Builders of power units, construction machines and machine tools need to send one supply of hydraulic oil to either of two circuits by hand. They want a compact three-way ball valve for full system pressure. Oil always enters at the common port. The operator swings a handle from one end of its travel to the other and must feel each end. The handle must stay where it is left.

The pipes carry the valve, so it has to be small and light. A fitter connects it with ordinary spanners and standard stud fittings. The ports must stay clean until then, and must open without tools. The valve is washed down with the machine it sits on.

| Need | Target or limit |
|---|---|
| Yearly volume | 20,000 |
| Factory cost | 20 euros at most |
| Working pressure, any port | 315 bar |
| Proof pressure | 1.5 times working, no permanent set |
| Flow | 45 L/min at no more than 7 m/s |
| Ports | three G1/2 female (ISO 228) for ISO 1179 studs, 14 mm long with a 27 mm shoulder |
| Leakage | none outside; no drip at the shut outlet while the inlet pressure is higher |
| Hand force at the grip, working pressure | 150 N at most |
| Handle travel | quarter turn, within 5 degrees |
| Port faces from the handle's axis | 48 mm at most |
| Handle reach from its axis | 135 mm at most |
| Finger room between grip and a 32 mm pipe fitting | 35 mm at least |
| Overall height | 100 mm at most |
| Mass | 1.0 kg at most |
| Surroundings | mineral oil at -20 to +80 °C; wash-down |

# The design

**What the brief loads**

1. **Bore: 13 mm.** 45 L/min at 7 m/s needs 107 mm², or 11.7 mm across. A 13 mm bore has 133 mm² and gives 5.7 m/s.

2. **Load cases.** At 315 bar the oil pushes on the ball, the stem and the screwed ends. The hand adds 150 N, and at the lever's tip, 133.5 mm out, that is 20.0 N m against a stop. Proof pressure multiplies the oil loads by 1.5.

**Where the three ports go**

3. **Outlets in line, inlet at the front.** An L-bore ball then joins the inlet to either outlet in a quarter turn. An inlet from below would need its outlets at a right angle for a quarter turn. Its 16 mm deep port would have to lie under the 24 mm ball, so with this lever the valve would be just over 100 mm high before any wall between them, against a limit of 100. With the inlet at the front, the base lies only 17 mm under the port axis.

4. **Two screwed adapters, one fixed boss.** The ball and seats must go in from an end. One outlet tapped straight into the block would save a joint, but its seat pocket would be cut 36.5 mm down inside the forging, to a few hundredths. Two equal adapters carry their pockets on their noses, where they are easy to cut and gauge. The inlet needs no seat, so a third adapter would only add a piece and a leak path. All three port faces stand 42 mm from the stem's axis.

**Shutting one outlet with a floating ball**

5. **The ball floats.** Supply pressure presses the 24 mm ball on the shut seat. On an estimated sealing circle of 15.4 mm that is 31.5 MPa × 186 mm² = 5.9 kN. A ball on its own bearings would turn more easily, but it needs bearings and sprung seats. The cost aim picks the floating ball, and hand force pays for it.

6. **The seats are their own springs.** At low pressure something else must press seat on ball. A spring behind each seat would add two pieces. Instead, each acetal seat is hollow by 0.15 mm at its back and touches the ball near its bore, so it bends like a disc spring. The adapter squeezes it by 0.10 mm. Under full pressure it beds flat, at 5.9 kN / 178 mm² = 33 MPa.

7. **The ball is hardened C45, ground, hard chromed and polished.** Its mouths are rounded by 0.5 mm to glide over the acetal. The drive slot ends outside the band where the seats bear.

**Keeping the stem in and the oil behind it**

8. **The stem goes in from inside.** Pressure pushes it out with 31.5 MPa × 113 mm² = 3.6 kN. A gland nut would have to hold that by its thread. A 17.5 mm collar can't pass the 12 mm bore. An acetal thrust ring between them bears 3.56 kN / 110 mm² = 32 MPa.

9. **Seals.** The stem's 1.8 mm O-ring is squeezed to 1.5 mm (17%) and has a PTFE back-up ring. Each adapter's 2 mm O-ring is squeezed to 1.6 mm (20%). Behind it, a pilot leaves 0.04 mm on the diameter.

10. **Stem in 42CrMo4, quenched and tempered.** Between lever and stop washer its weakest section in twist is the clip groove, 9 mm across with the M5 hole inside. 20.0 N m gives about 155 MPa there.

**A lever that clears the pipes**

11. **Length.** The estimated torque at 315 bar and friction 0.1 is 15 N m: 8 from the shut seat, 3 from the thrust ring, the rest from seat squeeze and the O-ring. At 150 N that needs a 100 mm arm. A 110 mm arm would pass 150 N at friction above about 0.11, or with new seats at their greatest squeeze. So the grip's centre is at 125 mm and the tip at 133.5 mm.

12. **Rise.** A flat lever would lie about 31 mm above the port axis and leave 15 mm over a 32 mm fitting. The lever is cranked, so the grip's underside is 62 mm above the axis and leaves 46 mm.

13. **Zinc die casting.** One shot gives crank, grip and hub. A bent steel strip would need a separate grip. The hollows under the casting thin its heavy places.

**Two ends that can be felt**

14. **Stops are steel and stay with the valve.** A stop washer with a cut-away rim meets a 4 mm pin in the body. The force is 20.0 N m / 11.4 mm = 1.8 kN, which bends the pin at about 380 MPa. Stops cast on the lever would put this on zinc, and would be lost with the lever off. A clip holds the washer down.

**A block that bears 315 bar**

15. **Nickel-plated C45.** Stainless steel needs no coat but costs more to buy and to cut, and the price aim rules it out. The thinnest wall round an adapter's seal is 3.8 mm, at the base. Its mean hoop stress is 31.5 × 13.2 / 3.8 = 109 MPa, or 164 MPa at proof.

16. **Forged with its boss.** Sawn from a solid block, each body would lose a further 0.28 kg to chips round the boss. At 20,000 a year that is 5.6 t of steel; the costing must show that it pays for a die. The faces are then machined square.

**Making**

- Body: drop forged, milled, inlet port and two adapter sockets turned, stem bore reamed, tumbled, nickel plated. It needs stock on sealing faces and a fillet at the boss.
- Adapter: 11SMnPb30 hexagon bar, 30 mm across flats, turned from both ends, nickel plated. It needs thread reliefs.
- Ball: turned, drilled twice, slotted, hardened, ground, hard chromed, polished.
- Seat and thrust ring: turned from acetal rod.
- Stem: turned; square, flow mark and tang milled; nickel plated.
- Stop washer: C45 strip, pierced and blanked, hardened, zinc plated. It needs rounded corners.
- Lever: die cast with draft, its square broached, painted.
- Dust plugs: three, moulded in LDPE.
- Bought: NBR O-rings 23 × 2 (two) and 9 × 1.8; back-up ring; dowel pin 4 × 8; DIN 6799 clip; M5 × 10 screw and its washer. The metal ones are stainless, for the wash-down.

**Putting it together**

1. Press the stop pin to the floor of its hole.
2. Put thrust ring, O-ring and back-up ring on the stem. Pass it into the body lying flat, swing it upright and push it up.
3. Turn the stem so that its L mark points to the inlet and the left outlet. Slide the oiled ball in from the right, the slot's open end first.
4. Grease a seat into each adapter, fit the O-rings, and screw the adapters to their shoulders with 120 N m.
5. Add stop washer, clip, lever, top washer and screw.
6. Cycle and pressure test, drain, and push in the plugs.

**Against the brief**

- Working and proof pressure: to be tested. The body's thinnest wall round an adapter's seal is at a mean of 164 MPa at proof. The proof load on an adapter, 26 kN, is about the least clamping force expected from 120 N m. That leaves no margin: the clamping force must be measured, and the torque raised if it falls short. At proof the acetal seats and thrust ring bear about 49 MPa, so their set at 80 °C must be measured too.
- Flow: met, 5.7 m/s against 7.
- Ports: met. For 14 mm studs with a 27 mm shoulder they are 16 mm deep, with 11 mm of full thread and flat faces 27.6 mm across on the body and 29 mm on the adapters.
- Fitting: the adapters' 30 mm hexagons take an ordinary spanner. Plugs close all three ports and have tabs to pull by hand; their grip is to be tested.
- Leakage: to be tested.
- Hand force: to be tested. The estimate is about 120 N at friction 0.1. 150 N on the 125 mm arm gives 18.8 N m, enough for friction up to 0.125 at the nominal squeeze. New seats at their greatest squeeze may still pass the limit, so the hand force must be measured with them before release.
- Handle staying where it is left: to be tested. Only the friction of seats, O-ring and thrust ring holds it.
- Travel: met. 85 to 95 degrees are allowed; it is 90, and about 92.4 with the play of both squares before coating.
- Port faces: met, 42 mm of 48.
- Handle reach: met, 133.5 mm of 135.
- Finger room: met, 46 mm where 35 is the least.
- Height: met, 89 mm of 100.
- Mass: met, 0.81 kg of 1.0.
- Oil temperature and wash-down: to be tested.
- Cost: not costed, so the 20 euro limit isn't shown. Pieces, plating, assembly and test must be priced before release. The floating ball, self-springing seats, forging and plated carbon steel are meant to save cost.
- Volume: the forging, stamping, casting and moulding suit 20,000 a year.

**Trade-offs accepted, and points still open**

- The shut outlet is tight only while its pressure is below the inlet's.
- At mid travel both outlets are partly open, so there is no all-shut position.
- Acetal creeps in warm oil, so the seats' squeeze falls with age. Whether the shut outlet then stays tight at low pressure is open: seats aged at 80 °C must be tested, and need springs behind them if they drip.
- The squeeze depends on tight bands for block length, pocket floors and seats.
- The stop washer's plain square lets it go on the wrong way round. While the L mark points to the inlet and the left outlet, the fitter must set the cut-away between the inlet and the right outlet. The lever can be misplaced likewise. This stays open until both fit the stem only one way.

design.py (build123d, millimetres) builds the pieces and their assembly, and ends with product, the parts list, where each made piece names the folder of its shop programs. Its other words: bodies: what moves as one, the first standing still; joins: how the copies of a body hold; joints: a tree, each at 0 in the pose drawn; holds_by: the pair that keeps a setting, or hand, or load; loose: taken away before the rest moves; flexible: thin and springy; stops: copies that meet at the end of a range; order: each copy with the way it comes from, and how far; show: about six seconds of the product at work; stands: false if it is held, hung or bolted down; mounted: what a wall, door or bench holds; part_of: the larger machine; yearly: how many are made in a year; spec: the ratings, loads, sizes and flows of such a product.

FILE: design.py
"""Three-way hydraulic ball valve, G1/2, DN13, 315 bar, with an L-bore ball."""
import math

from build123d import *


# Body; its origin is the ball's centre
BLOCK_L, BLOCK_W, BLOCK_H, BLOCK_R = 48, 35, 44, 0.2
AXIS_H = 17
TOP = BLOCK_H - AXIS_H
BOSS_D, BOSS_FACE, BOSS_FILLET, BOSS_CHAMFER = 29, 42, 1.5, 0.7
BORE = 13  # flow bore
SPIGOT_D, SPIGOT_PITCH, THREAD_DEPTH = 26, 1.5, 15.5  # M26 x 1.5 between body and adapter
CAVITY_D = SPIGOT_D - SPIGOT_PITCH
GLAND_D, GLAND_DEPTH = 26.4, 5.5  # counterbore for the adapter's pilot and O-ring
GLAND_MOUTH, GLAND_LEAD = 27.5, 1.5  # 20 degree lead-in, wider than the O-ring
STEM_BORE, RECESS_D, RECESS_TOP = 12, 17.8, 18
STEM_MOUTH, STEM_LEAD = 12.9, 1.8  # 14 degree lead-in, wider than the O-ring
DRILL_POINT, EDGE = 140, 0.4

# Ports: ISO 228 G1/2 female, for ISO 1179 studs
PORT_D, PORT_CORE, PORT_PITCH = 20.955, 18.8, 1.814
PORT_DEPTH, RELIEF_D, RELIEF_W, RELIEF_R = 16, 21.2, 3, 1  # each thread runs out into a relief
MOUTH_D, MOUTH_DEPTH = 21.2, 2  # plain lead that grips the dust plug

# Adapter; its origin is the middle of the shoulder
HEX_AF, HEX_CORNERS, ADAPTER_L = 30, 33.8, 18
COLLAR_D, COLLAR_L, FACE_D, CROWN = 29.6, 2.2, 29, 30
HEX_TURNS = (24, 42)  # where each hexagon comes to rest when tight
PILOT_D, PILOT_L = GLAND_D - 0.04, 2.5  # centres the adapter, closes the gap behind the O-ring and keeps the neck away from the port's relief
NECK_D, NECK_W, NECK_R = 23.2, 2.8, 0.5  # thread relief and O-ring groove in one
NECK_END = PILOT_L + NECK_W
NOSE_D, NOSE_END = 24, 15
ADAPTER_RING = (23, 2)  # O-ring bore and cord

# Ball and seats, about the ball's centre
BALL_D, BALL_FLAT = 24, 11
BALL_DRILL = 7  # each leg is drilled this far past the centre
RIM_R = 0.5  # the mouths are rounded, so that they glide over the seats
SLOT_W, SLOT_FLOOR, SLOT_END, SLOT_R = 5.2, 8.9, 7.7, 2  # open toward one leg only, and its floor runs out above the band where the seats bear
SEAT_D, SEAT_FRONT, SEAT_BACK = 21, 8, 12.5  # the pocket's floor, like the block's length, is held to +-0.02
SEAT_R, SEAT_TOUCH = 16, 35  # its face is flatter than the ball, and first touches it so many degrees off the axis
SEAT_DISH, SEAT_LAND = 0.15, 19.4  # its back is hollow inside this diameter: it gives like a disc spring, and pressure beds it
SEAT_PLAY = 0.3  # room to swell
SEAT_PRELOAD, SEAT_PROUD = 0.05, 0.05  # drawn free, and held to +-0.03: the adapter squeezes it by these, at the ball and at its back

# Stop
STOP_T, STOP_R, STOP_CUT_R, STOP_CORNER = 2.5, 13, 9, 0.8
STOP_Z = TOP + 0.2
PIN_D, PIN_R = 4, 11.4
PIN_L, PIN_HOLE, PIN_DEPTH = 8, 3.99, 5.5  # pressed down to the flat floor of a reamed hole
SWING = 90

# Stem, about the ball's centre
STEM_D = STEM_BORE - 0.06  # running fit
TANG_W, TANG_END = SLOT_W - 0.3, SLOT_FLOOR + 0.3  # the play lets the ball float
FLANGE_D, FLANGE_Z, THRUST_T = 17.5, 12.3, 1.5  # blow-out collar and its thrust ring
THRUST_BORE = STEM_BORE + 0.1
GROOVE_D, GROOVE_Z, GROOVE_W, BACKUP_T = 9, 20.5, 3.8, 1.4  # ISO 3601-2 groove for an O-ring with one back-up ring
STEM_RING = (9, 1.8)  # O-ring bore and cord
SQUARE, SQUARE_PLAY = 9, 0.05  # the lever's paint takes up the play
SQUARE_CORNERS = 11.5  # turned down, to clear the round corners of the holes in lever and stop washer
STOP_HOLE = SQUARE + 0.05
CLIP_D, CLIP_T, CLIP_SLOT = 9, 1.1, 1.4  # DIN 6799 clip, in a groove that goes down to the square's flats
CLIP_Z = STOP_Z + STOP_T
CLIP_SLOT_Z = CLIP_Z - 0.05  # the rest of the groove's play lies above the clip, for a thick or dished stop washer
STEM_TOP = 38.5  # under the hub's top, so that the screw clamps hub, clip and stop washer on the stem's shoulder
MARK_DEPTH = 0.6  # an L of vee grooves in the stem's top points along the ball's legs
SCREW_D, SCREW_PITCH = 5, 0.8
SCREW_L, SCREW_TAP, SCREW_DRILL = 10, 10, 12

# Lever; its origin is the middle of the hub's underside
HUB_D, HUB_H = 24.5, 8.5
HUB_Z = CLIP_Z + CLIP_T
FOOT_X, KNEE, ARM_RISE = 11.5, (33.5, 31.7), 4.5
UNDERSIDE = [(13.5, 0), (25.5, 12.5), (37, 21.5), (47, 25.4), (58, 27.2)]
KNOB_X, KNOB_L, KNOB_D, TIP_T = 125, 18, 10.2, 5
KNOB_END = KNOB_X + 8.5  # the knob ends in a small flat
ROOT_W, TIP_W, HUB_BLEND = 19, 6, 12  # widths before draft
LEVER_WALL, CHANNEL_X, CHANNEL_W, CHANNEL_R = 3.5, (17, 47), 4, 1.5  # cored from below
HUB_CORE_R, HUB_CORE_W, CORE_R = 9, 2, 0.5
HUB_SOLID = 70  # degrees to each side of the crank that the groove leaves
ROOT_CORE, ROOT_CORE_AT = (6, 2), (10.5, 3.8)  # two slots that leave three ribs at the crank's root
KNOB_CORE = (9, 2.6)  # a slot under the knob, which is too thick to cast solid
LEVER_R, CREASE_R, SWEEP_R = 1.5, 2.5, 25
DRAFT, CORE_DRAFT = 1, 1.5
KNEE_SLOPE = math.tan(math.radians(ARM_RISE))
TIP_Z = KNEE[1] + (KNOB_X - KNEE[0]) * KNEE_SLOPE
KNOB_Z = TIP_Z - TIP_T / 2
WASHER_D, WASHER_HOLE, WASHER_T = 15, 5.3, 1.5  # thick enough to bridge the hub's square

# Dust plug; its origin is the middle of the flange's underside
PLUG_D, PLUG_T = 27.5, 1.5
PLUG_MOUTH, PLUG_R = 17.5, 0.8
PLUG_WALL, PLUG_DEPTH = 1.5, 12
CUP_D, CUP_TAPER = 19.4, 2  # the cup wedges in the crests of the thread, which is drawn at its major diameter
PLUG_GRIP, LAND_L = 0.3, MOUTH_DEPTH - 0.2  # the land that is pressed into the port's mouth
TAB_W, TAB_REACH, TAB_R = 7.5, 17.5, 2
TAB_TURNS = (22, 72, -80)  # front, right, left

UP = (Align.CENTER, Align.CENTER, Align.MIN)
DOWN = (Align.CENTER, Align.CENTER, Align.MAX)


def turned(points):
    """The solid that an outline of (radius, z) sweeps about Z."""
    with BuildPart() as solid:
        with BuildSketch(Plane.XZ):
            with BuildLine():
                Polyline(*points, close=True)
            make_face()
        revolve(axis=Axis.Z)
    return solid.part


def corners(sketch, points):
    """The sketch's vertices at those points."""
    return [sketch.vertices().sort_by_distance(point)[0] for point in points]


def flanks(part):
    """The faces that run along the pull of a die, Z."""
    return part.faces().filter_by(lambda f: abs(f.normal_at().Z) < 0.1 and f.center().X < KNOB_X - 1)


def rims(part):
    """The upper and lower edges of those faces."""
    sides = flanks(part)
    return [e for e in sides.edges() if sum(e in f.edges() for f in sides) == 1 and e.center().X < KNOB_X - 1]


def cone(d):
    """Length of a drill's point."""
    return d / 2 / math.tan(math.radians(DRILL_POINT / 2))


def port():
    """The room in a G1/2 port, downward from its face."""
    threaded = PORT_DEPTH - RELIEF_W
    room = turned([(0, 0), (MOUTH_D / 2, 0), (MOUTH_D / 2, -MOUTH_DEPTH), (PORT_D / 2, -MOUTH_DEPTH), (PORT_D / 2, -threaded),
                   (RELIEF_D / 2, -threaded), (RELIEF_D / 2, -PORT_DEPTH), (0, -PORT_DEPTH)])
    return room.fillet(RELIEF_R, room.faces().sort_by(Axis.Z)[0].edges())


def make_body():
    front, inlet = Plane.XZ.offset(BLOCK_W / 2), port()
    socket = turned([(0, 0), (GLAND_MOUTH / 2, 0), (GLAND_D / 2, -GLAND_LEAD), (GLAND_D / 2, -GLAND_DEPTH),
                     (SPIGOT_D / 2, -GLAND_DEPTH), (SPIGOT_D / 2, -THREAD_DEPTH), (0, -THREAD_DEPTH)])
    stem_bore = turned([(0, 0), (RECESS_D / 2, 0), (RECESS_D / 2, RECESS_TOP), (STEM_MOUTH / 2, RECESS_TOP),
                        (STEM_BORE / 2, RECESS_TOP + STEM_LEAD), (STEM_BORE / 2, TOP), (0, TOP)])
    with BuildPart() as body:
        with Locations((0, 0, -AXIS_H)):
            Box(BLOCK_L, BLOCK_W, BLOCK_H, align=UP)
        fillet(body.edges(), BLOCK_R)  # broken in the tumbler
        with BuildSketch(front):
            Circle(BOSS_D / 2)
        extrude(amount=BOSS_FACE - BLOCK_W / 2)
        fillet(body.edges().filter_by(lambda edge: edge.is_closed).sort_by(Axis.Y)[-1], BOSS_FILLET)
        chamfer(body.edges().sort_by(Axis.Y)[0], BOSS_CHAMFER)
        Cylinder(CAVITY_D / 2, BLOCK_L, rotation=(0, 90, 0), mode=Mode.SUBTRACT)
        with Locations(Location((BLOCK_L / 2, 0, 0), (0, 90, 0)), Location((-BLOCK_L / 2, 0, 0), (0, -90, 0))):
            add(socket, mode=Mode.SUBTRACT)
        with Locations(Plane.XZ.offset(BOSS_FACE)):
            add(inlet, mode=Mode.SUBTRACT)
            Cylinder(BORE / 2, BOSS_FACE, align=DOWN, mode=Mode.SUBTRACT)
        add(stem_bore, mode=Mode.SUBTRACT)
        with Locations((PIN_R, 0, TOP)):
            Hole(PIN_HOLE / 2, PIN_DEPTH)
    return body.part


def spigot_outline():
    """The adapter's outside from its nose to the hexagon, before the neck is cut."""
    start = (SPIGOT_D - NOSE_D) / 2
    return [(NOSE_D / 2, -NOSE_END), (SPIGOT_D / 2, start - NOSE_END), (SPIGOT_D / 2, -NECK_END), (PILOT_D / 2, -NECK_END + NECK_R),
            (PILOT_D / 2, 0), (COLLAR_D / 2, 0), (COLLAR_D / 2, COLLAR_L), (HEX_CORNERS / 2, COLLAR_L + EDGE)]


def crown_outline():
    """The chamfer from the hexagon's corners to the port face."""
    return [(HEX_CORNERS / 2, ADAPTER_L - (HEX_CORNERS - FACE_D) / 2 * math.tan(math.radians(CROWN))), (FACE_D / 2, ADAPTER_L)]


def make_adapter():
    outside = turned([(0, -NOSE_END), *spigot_outline(), *crown_outline(), (0, ADAPTER_L)])
    outlet = port()
    with BuildPart() as adapter:
        with BuildSketch(Plane.XY.offset(-NOSE_END)):
            RegularPolygon(HEX_AF / 2, 6, major_radius=False)
        extrude(amount=NOSE_END + ADAPTER_L)
        add(outside, mode=Mode.INTERSECT)
        with BuildSketch(Plane.XZ) as neck:
            with Locations((NECK_D / 2, -PILOT_L)):
                Rectangle(NECK_W, NECK_W, align=(Align.MIN, Align.MAX))
            fillet(corners(neck, [(NECK_D / 2, -PILOT_L)]), NECK_R)
        revolve(axis=Axis.Z, mode=Mode.SUBTRACT)
        Hole(BORE / 2)
        with Locations((0, 0, ADAPTER_L)):
            add(outlet, mode=Mode.SUBTRACT)
        with Locations((0, 0, SEAT_BACK - BLOCK_L / 2)):
            Cylinder(SEAT_D / 2, NOSE_END, align=DOWN, mode=Mode.SUBTRACT)  # the seat's pocket
    return adapter.part


def make_ball():
    leg = turned([(0, -BALL_DRILL), (BORE / 2, cone(BORE) - BALL_DRILL), (BORE / 2, BALL_D), (0, BALL_D)])
    with BuildPart() as ball:
        Sphere(BALL_D / 2, rotation=(0, 0, 45))
        Box(2 * BALL_D, 2 * BALL_D, 2 * BALL_FLAT, mode=Mode.INTERSECT)
        with Locations(Rot(90, 0, 0), Rot(0, -90, 0)):
            add(leg, mode=Mode.SUBTRACT)
        fillet([ball.edges().sort_by(axis)[0] for axis in (Axis.X, Axis.Y)], RIM_R)
        with BuildSketch(Plane((SLOT_END, 0, SLOT_FLOOR))):
            RectangleRounded(BALL_D, SLOT_W, SLOT_R, align=(Align.MAX, Align.CENTER))
        extrude(amount=BALL_FLAT, mode=Mode.SUBTRACT)
    return ball.part


def seat_centre():
    """(radius, z) of the centre of the arc that forms the seat's face."""
    beyond, touch = BALL_D / 2 - SEAT_R, math.radians(SEAT_TOUCH)
    return beyond * math.sin(touch), beyond * math.cos(touch) - SEAT_PRELOAD


def seat_back():
    """The seat's back, from its bore to its rim."""
    rim, back = (SEAT_D - SEAT_PLAY) / 2, SEAT_BACK + SEAT_PROUD
    return [(BORE / 2, back - SEAT_DISH), (SEAT_LAND / 2, back), (rim - EDGE, back), (rim, back - EDGE)]


def make_seat():
    with BuildPart() as seat:
        with BuildSketch(Plane.XZ):
            Polygon(*seat_back()[::-1], (BORE / 2, SEAT_FRONT), ((SEAT_D - SEAT_PLAY) / 2, SEAT_FRONT), align=None)
            with Locations(seat_centre()):
                Circle(SEAT_R, mode=Mode.SUBTRACT)
        revolve(axis=Axis.Z)
    return seat.part


def make_stem():
    r, corner, flange_top = STEM_D / 2, SQUARE_CORNERS / 2, RECESS_TOP - THRUST_T
    tapped, drilled, core = STEM_TOP - SCREW_TAP, STEM_TOP - SCREW_DRILL, SCREW_D - SCREW_PITCH
    blank = turned([(0, TANG_END), (r, TANG_END), (r, FLANGE_Z), (FLANGE_D / 2, FLANGE_Z), (FLANGE_D / 2, flange_top), (r, flange_top),
                    (r, GROOVE_Z), (GROOVE_D / 2, GROOVE_Z), (GROOVE_D / 2, GROOVE_Z + GROOVE_W), (r, GROOVE_Z + GROOVE_W),
                    (r, STOP_Z), (corner, STOP_Z),
                    (corner, CLIP_SLOT_Z), (CLIP_D / 2, CLIP_SLOT_Z), (CLIP_D / 2, CLIP_SLOT_Z + CLIP_SLOT), (corner, CLIP_SLOT_Z + CLIP_SLOT),
                    (corner, STEM_TOP - EDGE), (corner - EDGE, STEM_TOP), (SCREW_D / 2, STEM_TOP), (SCREW_D / 2, tapped),
                    (core / 2, tapped), (core / 2, drilled), (0, drilled - cone(core))])
    with BuildPart() as stem:
        add(blank)
        with BuildSketch(Plane.XY.offset(STOP_Z)):
            Circle(FLANGE_D)
            Rectangle(SQUARE - SQUARE_PLAY, SQUARE - SQUARE_PLAY, mode=Mode.SUBTRACT)
        extrude(amount=STEM_TOP, mode=Mode.SUBTRACT)
        with BuildSketch(Plane.XY.offset(FLANGE_Z)):
            Circle(FLANGE_D)
            Rectangle(FLANGE_D, TANG_W, mode=Mode.SUBTRACT)
        extrude(amount=-FLANGE_Z, mode=Mode.SUBTRACT)
        for plane, reach in ((Plane.XZ, SQUARE), (Plane.YZ, -SQUARE)):
            with BuildSketch(plane):
                with Locations((0, STEM_TOP)):
                    RegularPolygon(MARK_DEPTH, 4)
            extrude(amount=reach, mode=Mode.SUBTRACT)
    return stem.part


def make_thrust_ring():
    with BuildPart() as ring:
        Cylinder(FLANGE_D / 2, THRUST_T, align=UP)
        Hole(THRUST_BORE / 2)
    return ring.part


def make_backup_ring():
    with BuildPart() as ring:
        Cylinder(STEM_BORE / 2, BACKUP_T, align=UP)
        Hole(GROOVE_D / 2)
        with Locations((STEM_BORE / 2, 0, BACKUP_T / 2)):
            Box(STEM_BORE / 2, STEM_BORE / 2, 0.1, rotation=(30, 0, 0), mode=Mode.SUBTRACT)  # the scarf cut
    return ring.part


def make_stop_washer():
    with BuildPart() as washer:
        with BuildSketch() as flat:
            Circle(STOP_R)
            with Locations((-PIN_D / 2, PIN_D / 2)):  # each end of the cut-away meets the pin
                Rectangle(2 * STOP_R, 2 * STOP_R, align=(Align.MIN, Align.MAX), mode=Mode.SUBTRACT)
            Circle(STOP_CUT_R)
            fillet([v for v in flat.vertices() if min(abs(v.X + PIN_D / 2), abs(v.Y - PIN_D / 2)) < 0.01], STOP_CORNER)
            RectangleRounded(STOP_HOLE, STOP_HOLE, STOP_CORNER, mode=Mode.SUBTRACT)
        extrude(amount=STOP_T)
    return washer.part


def lever_back(depth=0):
    """The lever's upper line from behind the hub to the knob, or a line that lies so deep under it."""
    crank = math.atan2(KNEE[1] - HUB_H, KNEE[0] - FOOT_X)
    shift = depth * math.tan(crank / 2)
    return [(-HUB_D, HUB_H - depth), (FOOT_X + shift, HUB_H - depth), (KNEE[0] + shift, KNEE[1] - depth), (KNOB_X, TIP_Z - depth)]


def lever_socket():
    """The square that is broached through the hub."""
    with BuildPart() as socket:
        with BuildSketch():
            RectangleRounded(SQUARE, SQUARE, STOP_CORNER)
        extrude(amount=HUB_H)
    return socket.part


def lever_cores():
    """The hollows under crank, hub and knob, which thin their heavy places."""
    x0, x1 = CHANNEL_X
    with BuildPart() as channel:
        with BuildSketch(Plane(((x0 + x1) / 2, 0, 0))):
            RectangleRounded(x1 - x0, CHANNEL_W, CHANNEL_R)
        extrude(amount=TIP_Z)
        draft(flanks(channel), Plane.XY, CORE_DRAFT)
        with BuildSketch(Plane.XZ) as side:
            Polygon((-HUB_D, 0), (KNOB_X, 0), *lever_back(LEVER_WALL)[::-1], align=None)
            fillet(corners(side, [KNEE]), CREASE_R)
        extrude(amount=HUB_D, both=True, mode=Mode.INTERSECT)
        fillet([e for e in rims(channel) if e.center().Z > 1], CORE_R)
    with BuildPart() as groove:
        with BuildSketch():
            SlotArc(Edge.make_circle(HUB_CORE_R, start_angle=HUB_SOLID, end_angle=360 - HUB_SOLID), HUB_CORE_W)
            with Locations(*[(ROOT_CORE_AT[0], side * ROOT_CORE_AT[1]) for side in (1, -1)]):
                SlotOverall(*ROOT_CORE)
        extrude(amount=HUB_H - LEVER_WALL, taper=2 * CORE_DRAFT)
        fillet(groove.edges().group_by(Axis.Z)[-1], CORE_R)
    with BuildPart() as slot:
        with BuildSketch(Plane((KNOB_X, 0, KNOB_Z - KNOB_D / 2 - 1))):
            SlotOverall(*KNOB_CORE)
        extrude(amount=KNOB_D + 1 - LEVER_WALL, taper=2 * CORE_DRAFT)
        fillet(slot.faces().sort_by(Axis.Z)[-1].edges(), CORE_R)
    return [channel.part, *groove.solids(), slot.part]


def make_lever():
    socket, cores = lever_socket(), lever_cores()
    knob = Plane((KNOB_X, 0, KNOB_Z), x_dir=(1, 0, KNEE_SLOPE), z_dir=(-KNEE_SLOPE, 0, 1))
    with BuildPart() as lever:
        with BuildSketch() as plan:
            Circle(HUB_D / 2)
            Polygon((0, -ROOT_W / 2), (KNOB_X + 1, -TIP_W / 2), (KNOB_X + 1, TIP_W / 2), (0, ROOT_W / 2), align=None)
            fillet(plan.vertices().filter_by_position(Axis.X, 1, HUB_D / 2), HUB_BLEND)
        extrude(amount=TIP_Z + 1)
        draft(flanks(lever), Plane.XY, -DRAFT)
        with BuildSketch(Plane.XZ) as side:
            Polygon((-HUB_D, 0), *UNDERSIDE, (KNOB_X, TIP_Z - TIP_T), *lever_back()[::-1], align=None)
            fillet(corners(side, [(FOOT_X, HUB_H), KNEE, UNDERSIDE[0]]), CREASE_R)
            fillet(corners(side, UNDERSIDE[1:]), SWEEP_R)
        extrude(amount=HUB_D, both=True, mode=Mode.INTERSECT)
        fillet(rims(lever), LEVER_R)
        with BuildSketch(knob):
            Ellipse(KNOB_L / 2, KNOB_D / 2)
            split(bisect_by=Plane.XZ)
        revolve(axis=Axis(knob.origin, knob.x_dir))
        fillet(lever.edges(Select.NEW), CREASE_R)
        split(bisect_by=Plane.YZ.offset(KNOB_END), keep=Keep.BOTTOM)
        add([socket, *cores], mode=Mode.SUBTRACT)
    return lever.part


def make_plug():
    slope = math.tan(math.radians(CUP_TAPER))
    inside, floor = CUP_D / 2 - PLUG_WALL, PLUG_WALL - PLUG_DEPTH
    room = turned([(0, PLUG_T), (PLUG_MOUTH / 2, PLUG_T), (inside - MOUTH_DEPTH * slope, -MOUTH_DEPTH), (inside + floor * slope, floor), (0, floor)])
    with BuildPart() as plug:
        with BuildSketch() as flange:
            Circle(PLUG_D / 2)
            Rectangle(TAB_W, TAB_REACH, align=(Align.CENTER, Align.MIN))
            fillet(flange.vertices().filter_by_position(Axis.Y, 1, TAB_REACH + 1), TAB_R)
        extrude(amount=PLUG_T)
        Cylinder((MOUTH_D + PLUG_GRIP) / 2, LAND_L, align=DOWN)
        chamfer(plug.edges().sort_by(Axis.Z)[0], EDGE)
        with BuildSketch():
            Circle(CUP_D / 2)
        extrude(amount=-PLUG_DEPTH, taper=CUP_TAPER)
        fillet(plug.edges().sort_by(Axis.Z)[0], PLUG_WALL + PLUG_R)
        add(room, mode=Mode.SUBTRACT)
        fillet(plug.faces().sort_by(Axis.Z)[-1].inner_wires()[0].edges(), PLUG_R)
        fillet(plug.faces().filter_by(Plane.XY).sort_by(Axis.Z)[1].edges(), PLUG_R)
    return plug.part


def make_o_ring(bore, cord):
    with BuildPart() as ring:
        Torus((bore + cord) / 2, cord / 2)
    return ring.part


def make_stop_pin():
    r, lead = PIN_D / 2, 0.63  # ISO 8734, with a 15 degree lead
    with BuildPart() as pin:
        with Locations((0, 0, lead)):
            Cylinder(r, PIN_L - lead, align=UP)
        fillet(pin.edges().sort_by(Axis.Z)[-1], 0.08 * PIN_D)
        Cone(r - lead * math.tan(math.radians(15)), r, lead, align=UP)
    return pin.part


def make_circlip():
    outside, gap = 18.5, 7.6  # DIN 6799, without the reliefs between its three lugs
    with BuildPart() as clip:
        with BuildSketch():
            Circle(outside / 2)
            Circle(CLIP_D / 2, mode=Mode.SUBTRACT)
            Rectangle(outside, gap, align=(Align.MIN, Align.CENTER), mode=Mode.SUBTRACT)
        extrude(amount=CLIP_T)
    return clip.part


def make_top_washer():
    with BuildPart() as washer:
        Cylinder(WASHER_D / 2, WASHER_T, align=UP)
        fillet(washer.edges().sort_by(Axis.Z)[-1], 0.2)
        Hole(WASHER_HOLE / 2)
    return washer.part

def make_screw():
    r, rim, height, recess = 4.75, 1.7, 3.7, 4.9  # ISO 7045 M5
    with BuildPart() as screw:
        with BuildSketch(Plane.XZ):
            with BuildLine():
                Polyline((r, rim), (r, 0), (SCREW_D / 2, 0), (SCREW_D / 2, 0.6 - SCREW_L), (SCREW_D / 2 - 0.6, -SCREW_L), (0, -SCREW_L), (0, height))
                EllipticalCenterArc((0, rim), r, height - rim, start_angle=0, arc_size=90)
            make_face()
        revolve(axis=Axis.Z)
        for plane in (Plane.XZ, Plane.YZ):
            with BuildSketch(plane):
                Polygon((-recess / 2, height), (-0.8, 1), (0.8, 1), (recess / 2, height), align=None)
            extrude(amount=0.5, both=True, mode=Mode.SUBTRACT)
    return screw.part


if __name__ == "__main__":
    centre = Pos(0, 0, AXIS_H)
    right, left, front = centre * Rot(0, 90, 0), centre * Rot(0, -90, 0), centre * Rot(90, 0, 0)
    shoulder = Pos(0, 0, BLOCK_L / 2)
    face = shoulder * Pos(0, 0, ADAPTER_L)
    adapter, seat, plug, ring = make_adapter(), make_seat(), make_plug(), make_o_ring(*ADAPTER_RING)
    assembly = Compound(children=[
        centre * make_body(),  # Body-1
        right * shoulder * Rot(0, 0, -90 - HEX_TURNS[0]) * adapter,  # Adapter-1
        left * shoulder * Rot(0, 0, -90 + HEX_TURNS[1]) * adapter,  # Adapter-2
        *[side * shoulder * Pos(0, 0, -PILOT_L - NECK_W / 2) * ring for side in (right, left)],  # Adapter O-ring
        *[side * seat for side in (right, left)],  # Seat
        centre * make_ball(),  # Ball-1
        centre * make_stem(),  # Stem-1
        centre * Pos(0, 0, RECESS_TOP - THRUST_T) * make_thrust_ring(),  # Thrust ring-1
        centre * Pos(0, 0, GROOVE_Z + (GROOVE_W - BACKUP_T) / 2) * make_o_ring(*STEM_RING),  # Stem O-ring-1
        centre * Pos(0, 0, GROOVE_Z + GROOVE_W - BACKUP_T) * make_backup_ring(),  # Back-up ring-1
        centre * Pos(PIN_R, 0, TOP - PIN_DEPTH) * make_stop_pin(),  # Stop pin-1
        centre * Pos(0, 0, STOP_Z) * make_stop_washer(),  # Stop washer-1
        centre * Pos(0, 0, CLIP_Z) * Rot(0, 0, 180) * make_circlip(),  # Circlip-1
        centre * Pos(0, 0, HUB_Z) * make_lever(),  # Lever-1
        centre * Pos(0, 0, HUB_Z + HUB_H) * make_top_washer(),  # Top washer-1
        centre * Pos(0, 0, HUB_Z + HUB_H + WASHER_T) * make_screw(),  # Screw-1
        front * Pos(0, 0, BOSS_FACE) * Rot(0, 0, TAB_TURNS[0]) * plug,  # Dust plug-1
        right * face * Rot(0, 0, 90 + TAB_TURNS[1]) * plug,  # Dust plug-2
        left * face * Rot(0, 0, 90 + TAB_TURNS[2]) * plug,  # Dust plug-3
    ])


def thread(male, d, pitch, start, end):
    return {"male": male, "d": d, "pitch": pitch, "from": start, "to": end}


def along(way, reach):
    return [way[0] * reach, way[1] * reach, AXIS_H]


RATING, PULL = 315, 30
PORTS = {1: ([0, -1, 0], BOSS_FACE, "Body-1"),
         2: ([1, 0, 0], BLOCK_L / 2 + ADAPTER_L, "Adapter-1"),
         3: ([-1, 0, 0], BLOCK_L / 2 + ADAPTER_L, "Adapter-2")}
INSIDE = {n: along(way, reach - PLUG_DEPTH - 2) for n, (way, reach, _) in PORTS.items()}
product = {
    "name": "Three-way ball valve G1/2",
    "yearly": 20000,
    "pieces": {
        "Body": {"folder": "body", "material": "steel C45", "finish": "nickel steel", "threads": [
            *[thread(False, SPIGOT_D, SPIGOT_PITCH, [s * (BLOCK_L / 2 - GLAND_DEPTH), 0, 0], [s * (BLOCK_L / 2 - THREAD_DEPTH), 0, 0]) for s in (1, -1)],
            thread(False, PORT_D, PORT_PITCH, [0, MOUTH_DEPTH - BOSS_FACE, 0], [0, PORT_DEPTH - RELIEF_W - BOSS_FACE, 0])]},
        "Adapter": {"folder": "adapter", "material": "free-cutting steel 11SMnPb30", "finish": "nickel steel", "threads": [
            thread(True, SPIGOT_D, SPIGOT_PITCH, [0, 0, -NECK_END], [0, 0, -NOSE_END]),
            thread(False, PORT_D, PORT_PITCH, [0, 0, ADAPTER_L - MOUTH_DEPTH], [0, 0, ADAPTER_L - PORT_DEPTH + RELIEF_W])]},
        "Ball": {"folder": "ball", "material": "steel C45", "finish": "chrome"},
        "Seat": {"folder": "seat", "material": "acetal (POM)", "finish": "white plastic"},
        "Stem": {"folder": "stem", "material": "alloy steel 42CrMo4", "finish": "nickel steel"},  # the bar comes quenched and tempered, 30 HRC
        "Thrust ring": {"folder": "thrust_ring", "material": "acetal (POM)", "finish": "white plastic"},
        "Stop washer": {"folder": "stop_washer", "material": "steel C45", "finish": "zinc steel"},
        "Lever": {"folder": "lever", "material": "zinc", "finish": "#8c1018 paint"},
        "Dust plug": {"folder": "dust_plug", "material": "LDPE", "finish": "#12309a plastic", "flexible": True},
        "Adapter O-ring": {"bought": "ORING 23x2", "material": "rubber NBR, 90 Shore A"},  # drawn unsqueezed
        "Stem O-ring": {"bought": "ORING 9x1.8", "material": "rubber NBR, 90 Shore A"},  # drawn unsqueezed
        "Back-up ring": {"bought": "back-up ring 9 x 12 x 1.4, scarf cut, ISO 3601-4", "material": "PTFE", "finish": "white plastic", "grams": 0.15, "flexible": True},
        "Stop pin": {"bought": "hardened dowel pin 4 m6 x 8, stainless C1, ISO 8734", "material": "stainless steel 420, 50 HRC", "finish": "blackened steel", "grams": 0.8},  # black oxide for stainless, as on the clip
        "Circlip": {"bought": "DIN6799 9", "material": "stainless spring steel 1.4122", "finish": "blackened steel"},
        "Top washer": {"bought": "penny washer M5, 5.3 x 15 x 1.5, stainless A2", "material": "stainless steel 304", "finish": "stainless steel", "grams": 1.8},
        "Screw": {"bought": "ISO7045 M5x10", "material": "stainless steel 304", "finish": "stainless steel"},  # A2-70 with a DIN 267-28 locking patch on its thread
    },
    "bodies": {"valve": ["Body-1"],
               "rotor": ["Stem-1", "Ball-1", "Stem O-ring-1", "Back-up ring-1", "Stop washer-1", "Circlip-1", "Lever-1", "Top washer-1", "Screw-1"],
               **{f"plug {n}": [f"Dust plug-{n}"] for n in PORTS}},
    "joins": [["Stop pin-1", "Body-1", "press"]],
    "joints": [{"name": "divert", "type": "hinge", "on": "valve", "moves": "rotor", "at": along([0, 0, 1], 0), "axis": [0, 0, 1],
                "range": [0, SWING], "holds_by": ["Seat-1", "Ball-1"]},
               *[{"name": f"unplug {n}", "type": "slide", "on": "valve", "moves": f"plug {n}", "at": along(way, reach), "axis": way,
                  "range": [0, PULL], "loose": True, "holds_by": [f"Dust plug-{n}", host]} for n, (way, reach, host) in PORTS.items()]],
    "stops": [{"joint": "divert", "at": at, "between": ["Stop washer-1", "Stop pin-1"]} for at in (0, SWING)],
    "order": [
        {"put": ["Body-1"]},
        {"put": ["Stop pin-1"], "from": [0, 0, 1], "travel": 12},
        {"group": "spindle", "steps": [
            {"put": ["Stem-1"]},
            {"put": ["Thrust ring-1"], "from": [0, 0, 1], "travel": 30},
            {"put": ["Stem O-ring-1"], "from": [0, 0, 1], "travel": 25},
            {"put": ["Back-up ring-1"], "from": [0, 0, 1], "travel": 25}]},
        {"put": ["@spindle"], "path": [[0, 0, -20], [50, 0, 0]]},  # goes in lying flat, is swung upright as its square enters the recess, then pushed up
        {"put": ["Ball-1"], "from": [1, 0, 0], "travel": 45},  # oiled
        *[step for n, way in ((1, 1), (2, -1)) for step in (
            {"group": f"end {n}", "steps": [
                {"put": [f"Adapter-{n}"]},
                {"put": [f"Seat-{n}"], "from": [-way, 0, 0], "travel": 10},  # grease keeps it in its pocket
                {"put": [f"Adapter O-ring-{n}"], "from": [-way, 0, 0], "travel": 20}]},
            {"put": [f"@end {n}"], "from": [way, 0, 0], "travel": 25})],  # oiled and screwed in to the shoulder with 120 N m
        {"put": ["Stop washer-1"], "from": [0, 0, 1], "travel": 20},
        {"put": ["Circlip-1"], "from": [1, 0, 0], "travel": 20},
        *[{"put": [copy], "from": [0, 0, 1], "travel": 20} for copy in ("Lever-1", "Top washer-1", "Screw-1")],
        *[{"put": [f"Dust plug-{n}"], "from": way, "travel": PULL} for n, (way, _, _) in PORTS.items()],
    ],
    "show": [{"move": {f"unplug {n}": PULL for n in PORTS}, "seconds": 1},
             {"move": {"divert": SWING}, "seconds": 2},
             {"move": {"divert": 0}, "seconds": 2},
             {"move": {f"unplug {n}": 0 for n in PORTS}, "seconds": 1}],
    "stands": False, "mounted": [host for _, _, host in PORTS.values()],  # carried by the three pipes, not by a wall
    "part_of": "hydraulic pipework",
    "spec": {
        "size": [177, 61, 89], "grams": 808,
        "mates": [[host, "G1/2"] for _, _, host in PORTS.values()],
        "loads": [{"joint": "divert", "newtons": 150}, *[{"in": host, "bar": RATING} for _, _, host in PORTS.values()]],
        "flows": [{"of": "hydraulic oil", "bar": RATING, "bore": BORE, "in": INSIDE[1], "out": INSIDE[n],
                   "open": {"divert": at}, "shut": {"divert": SWING - at}} for n, at in ((3, 0), (2, SWING))]},
}
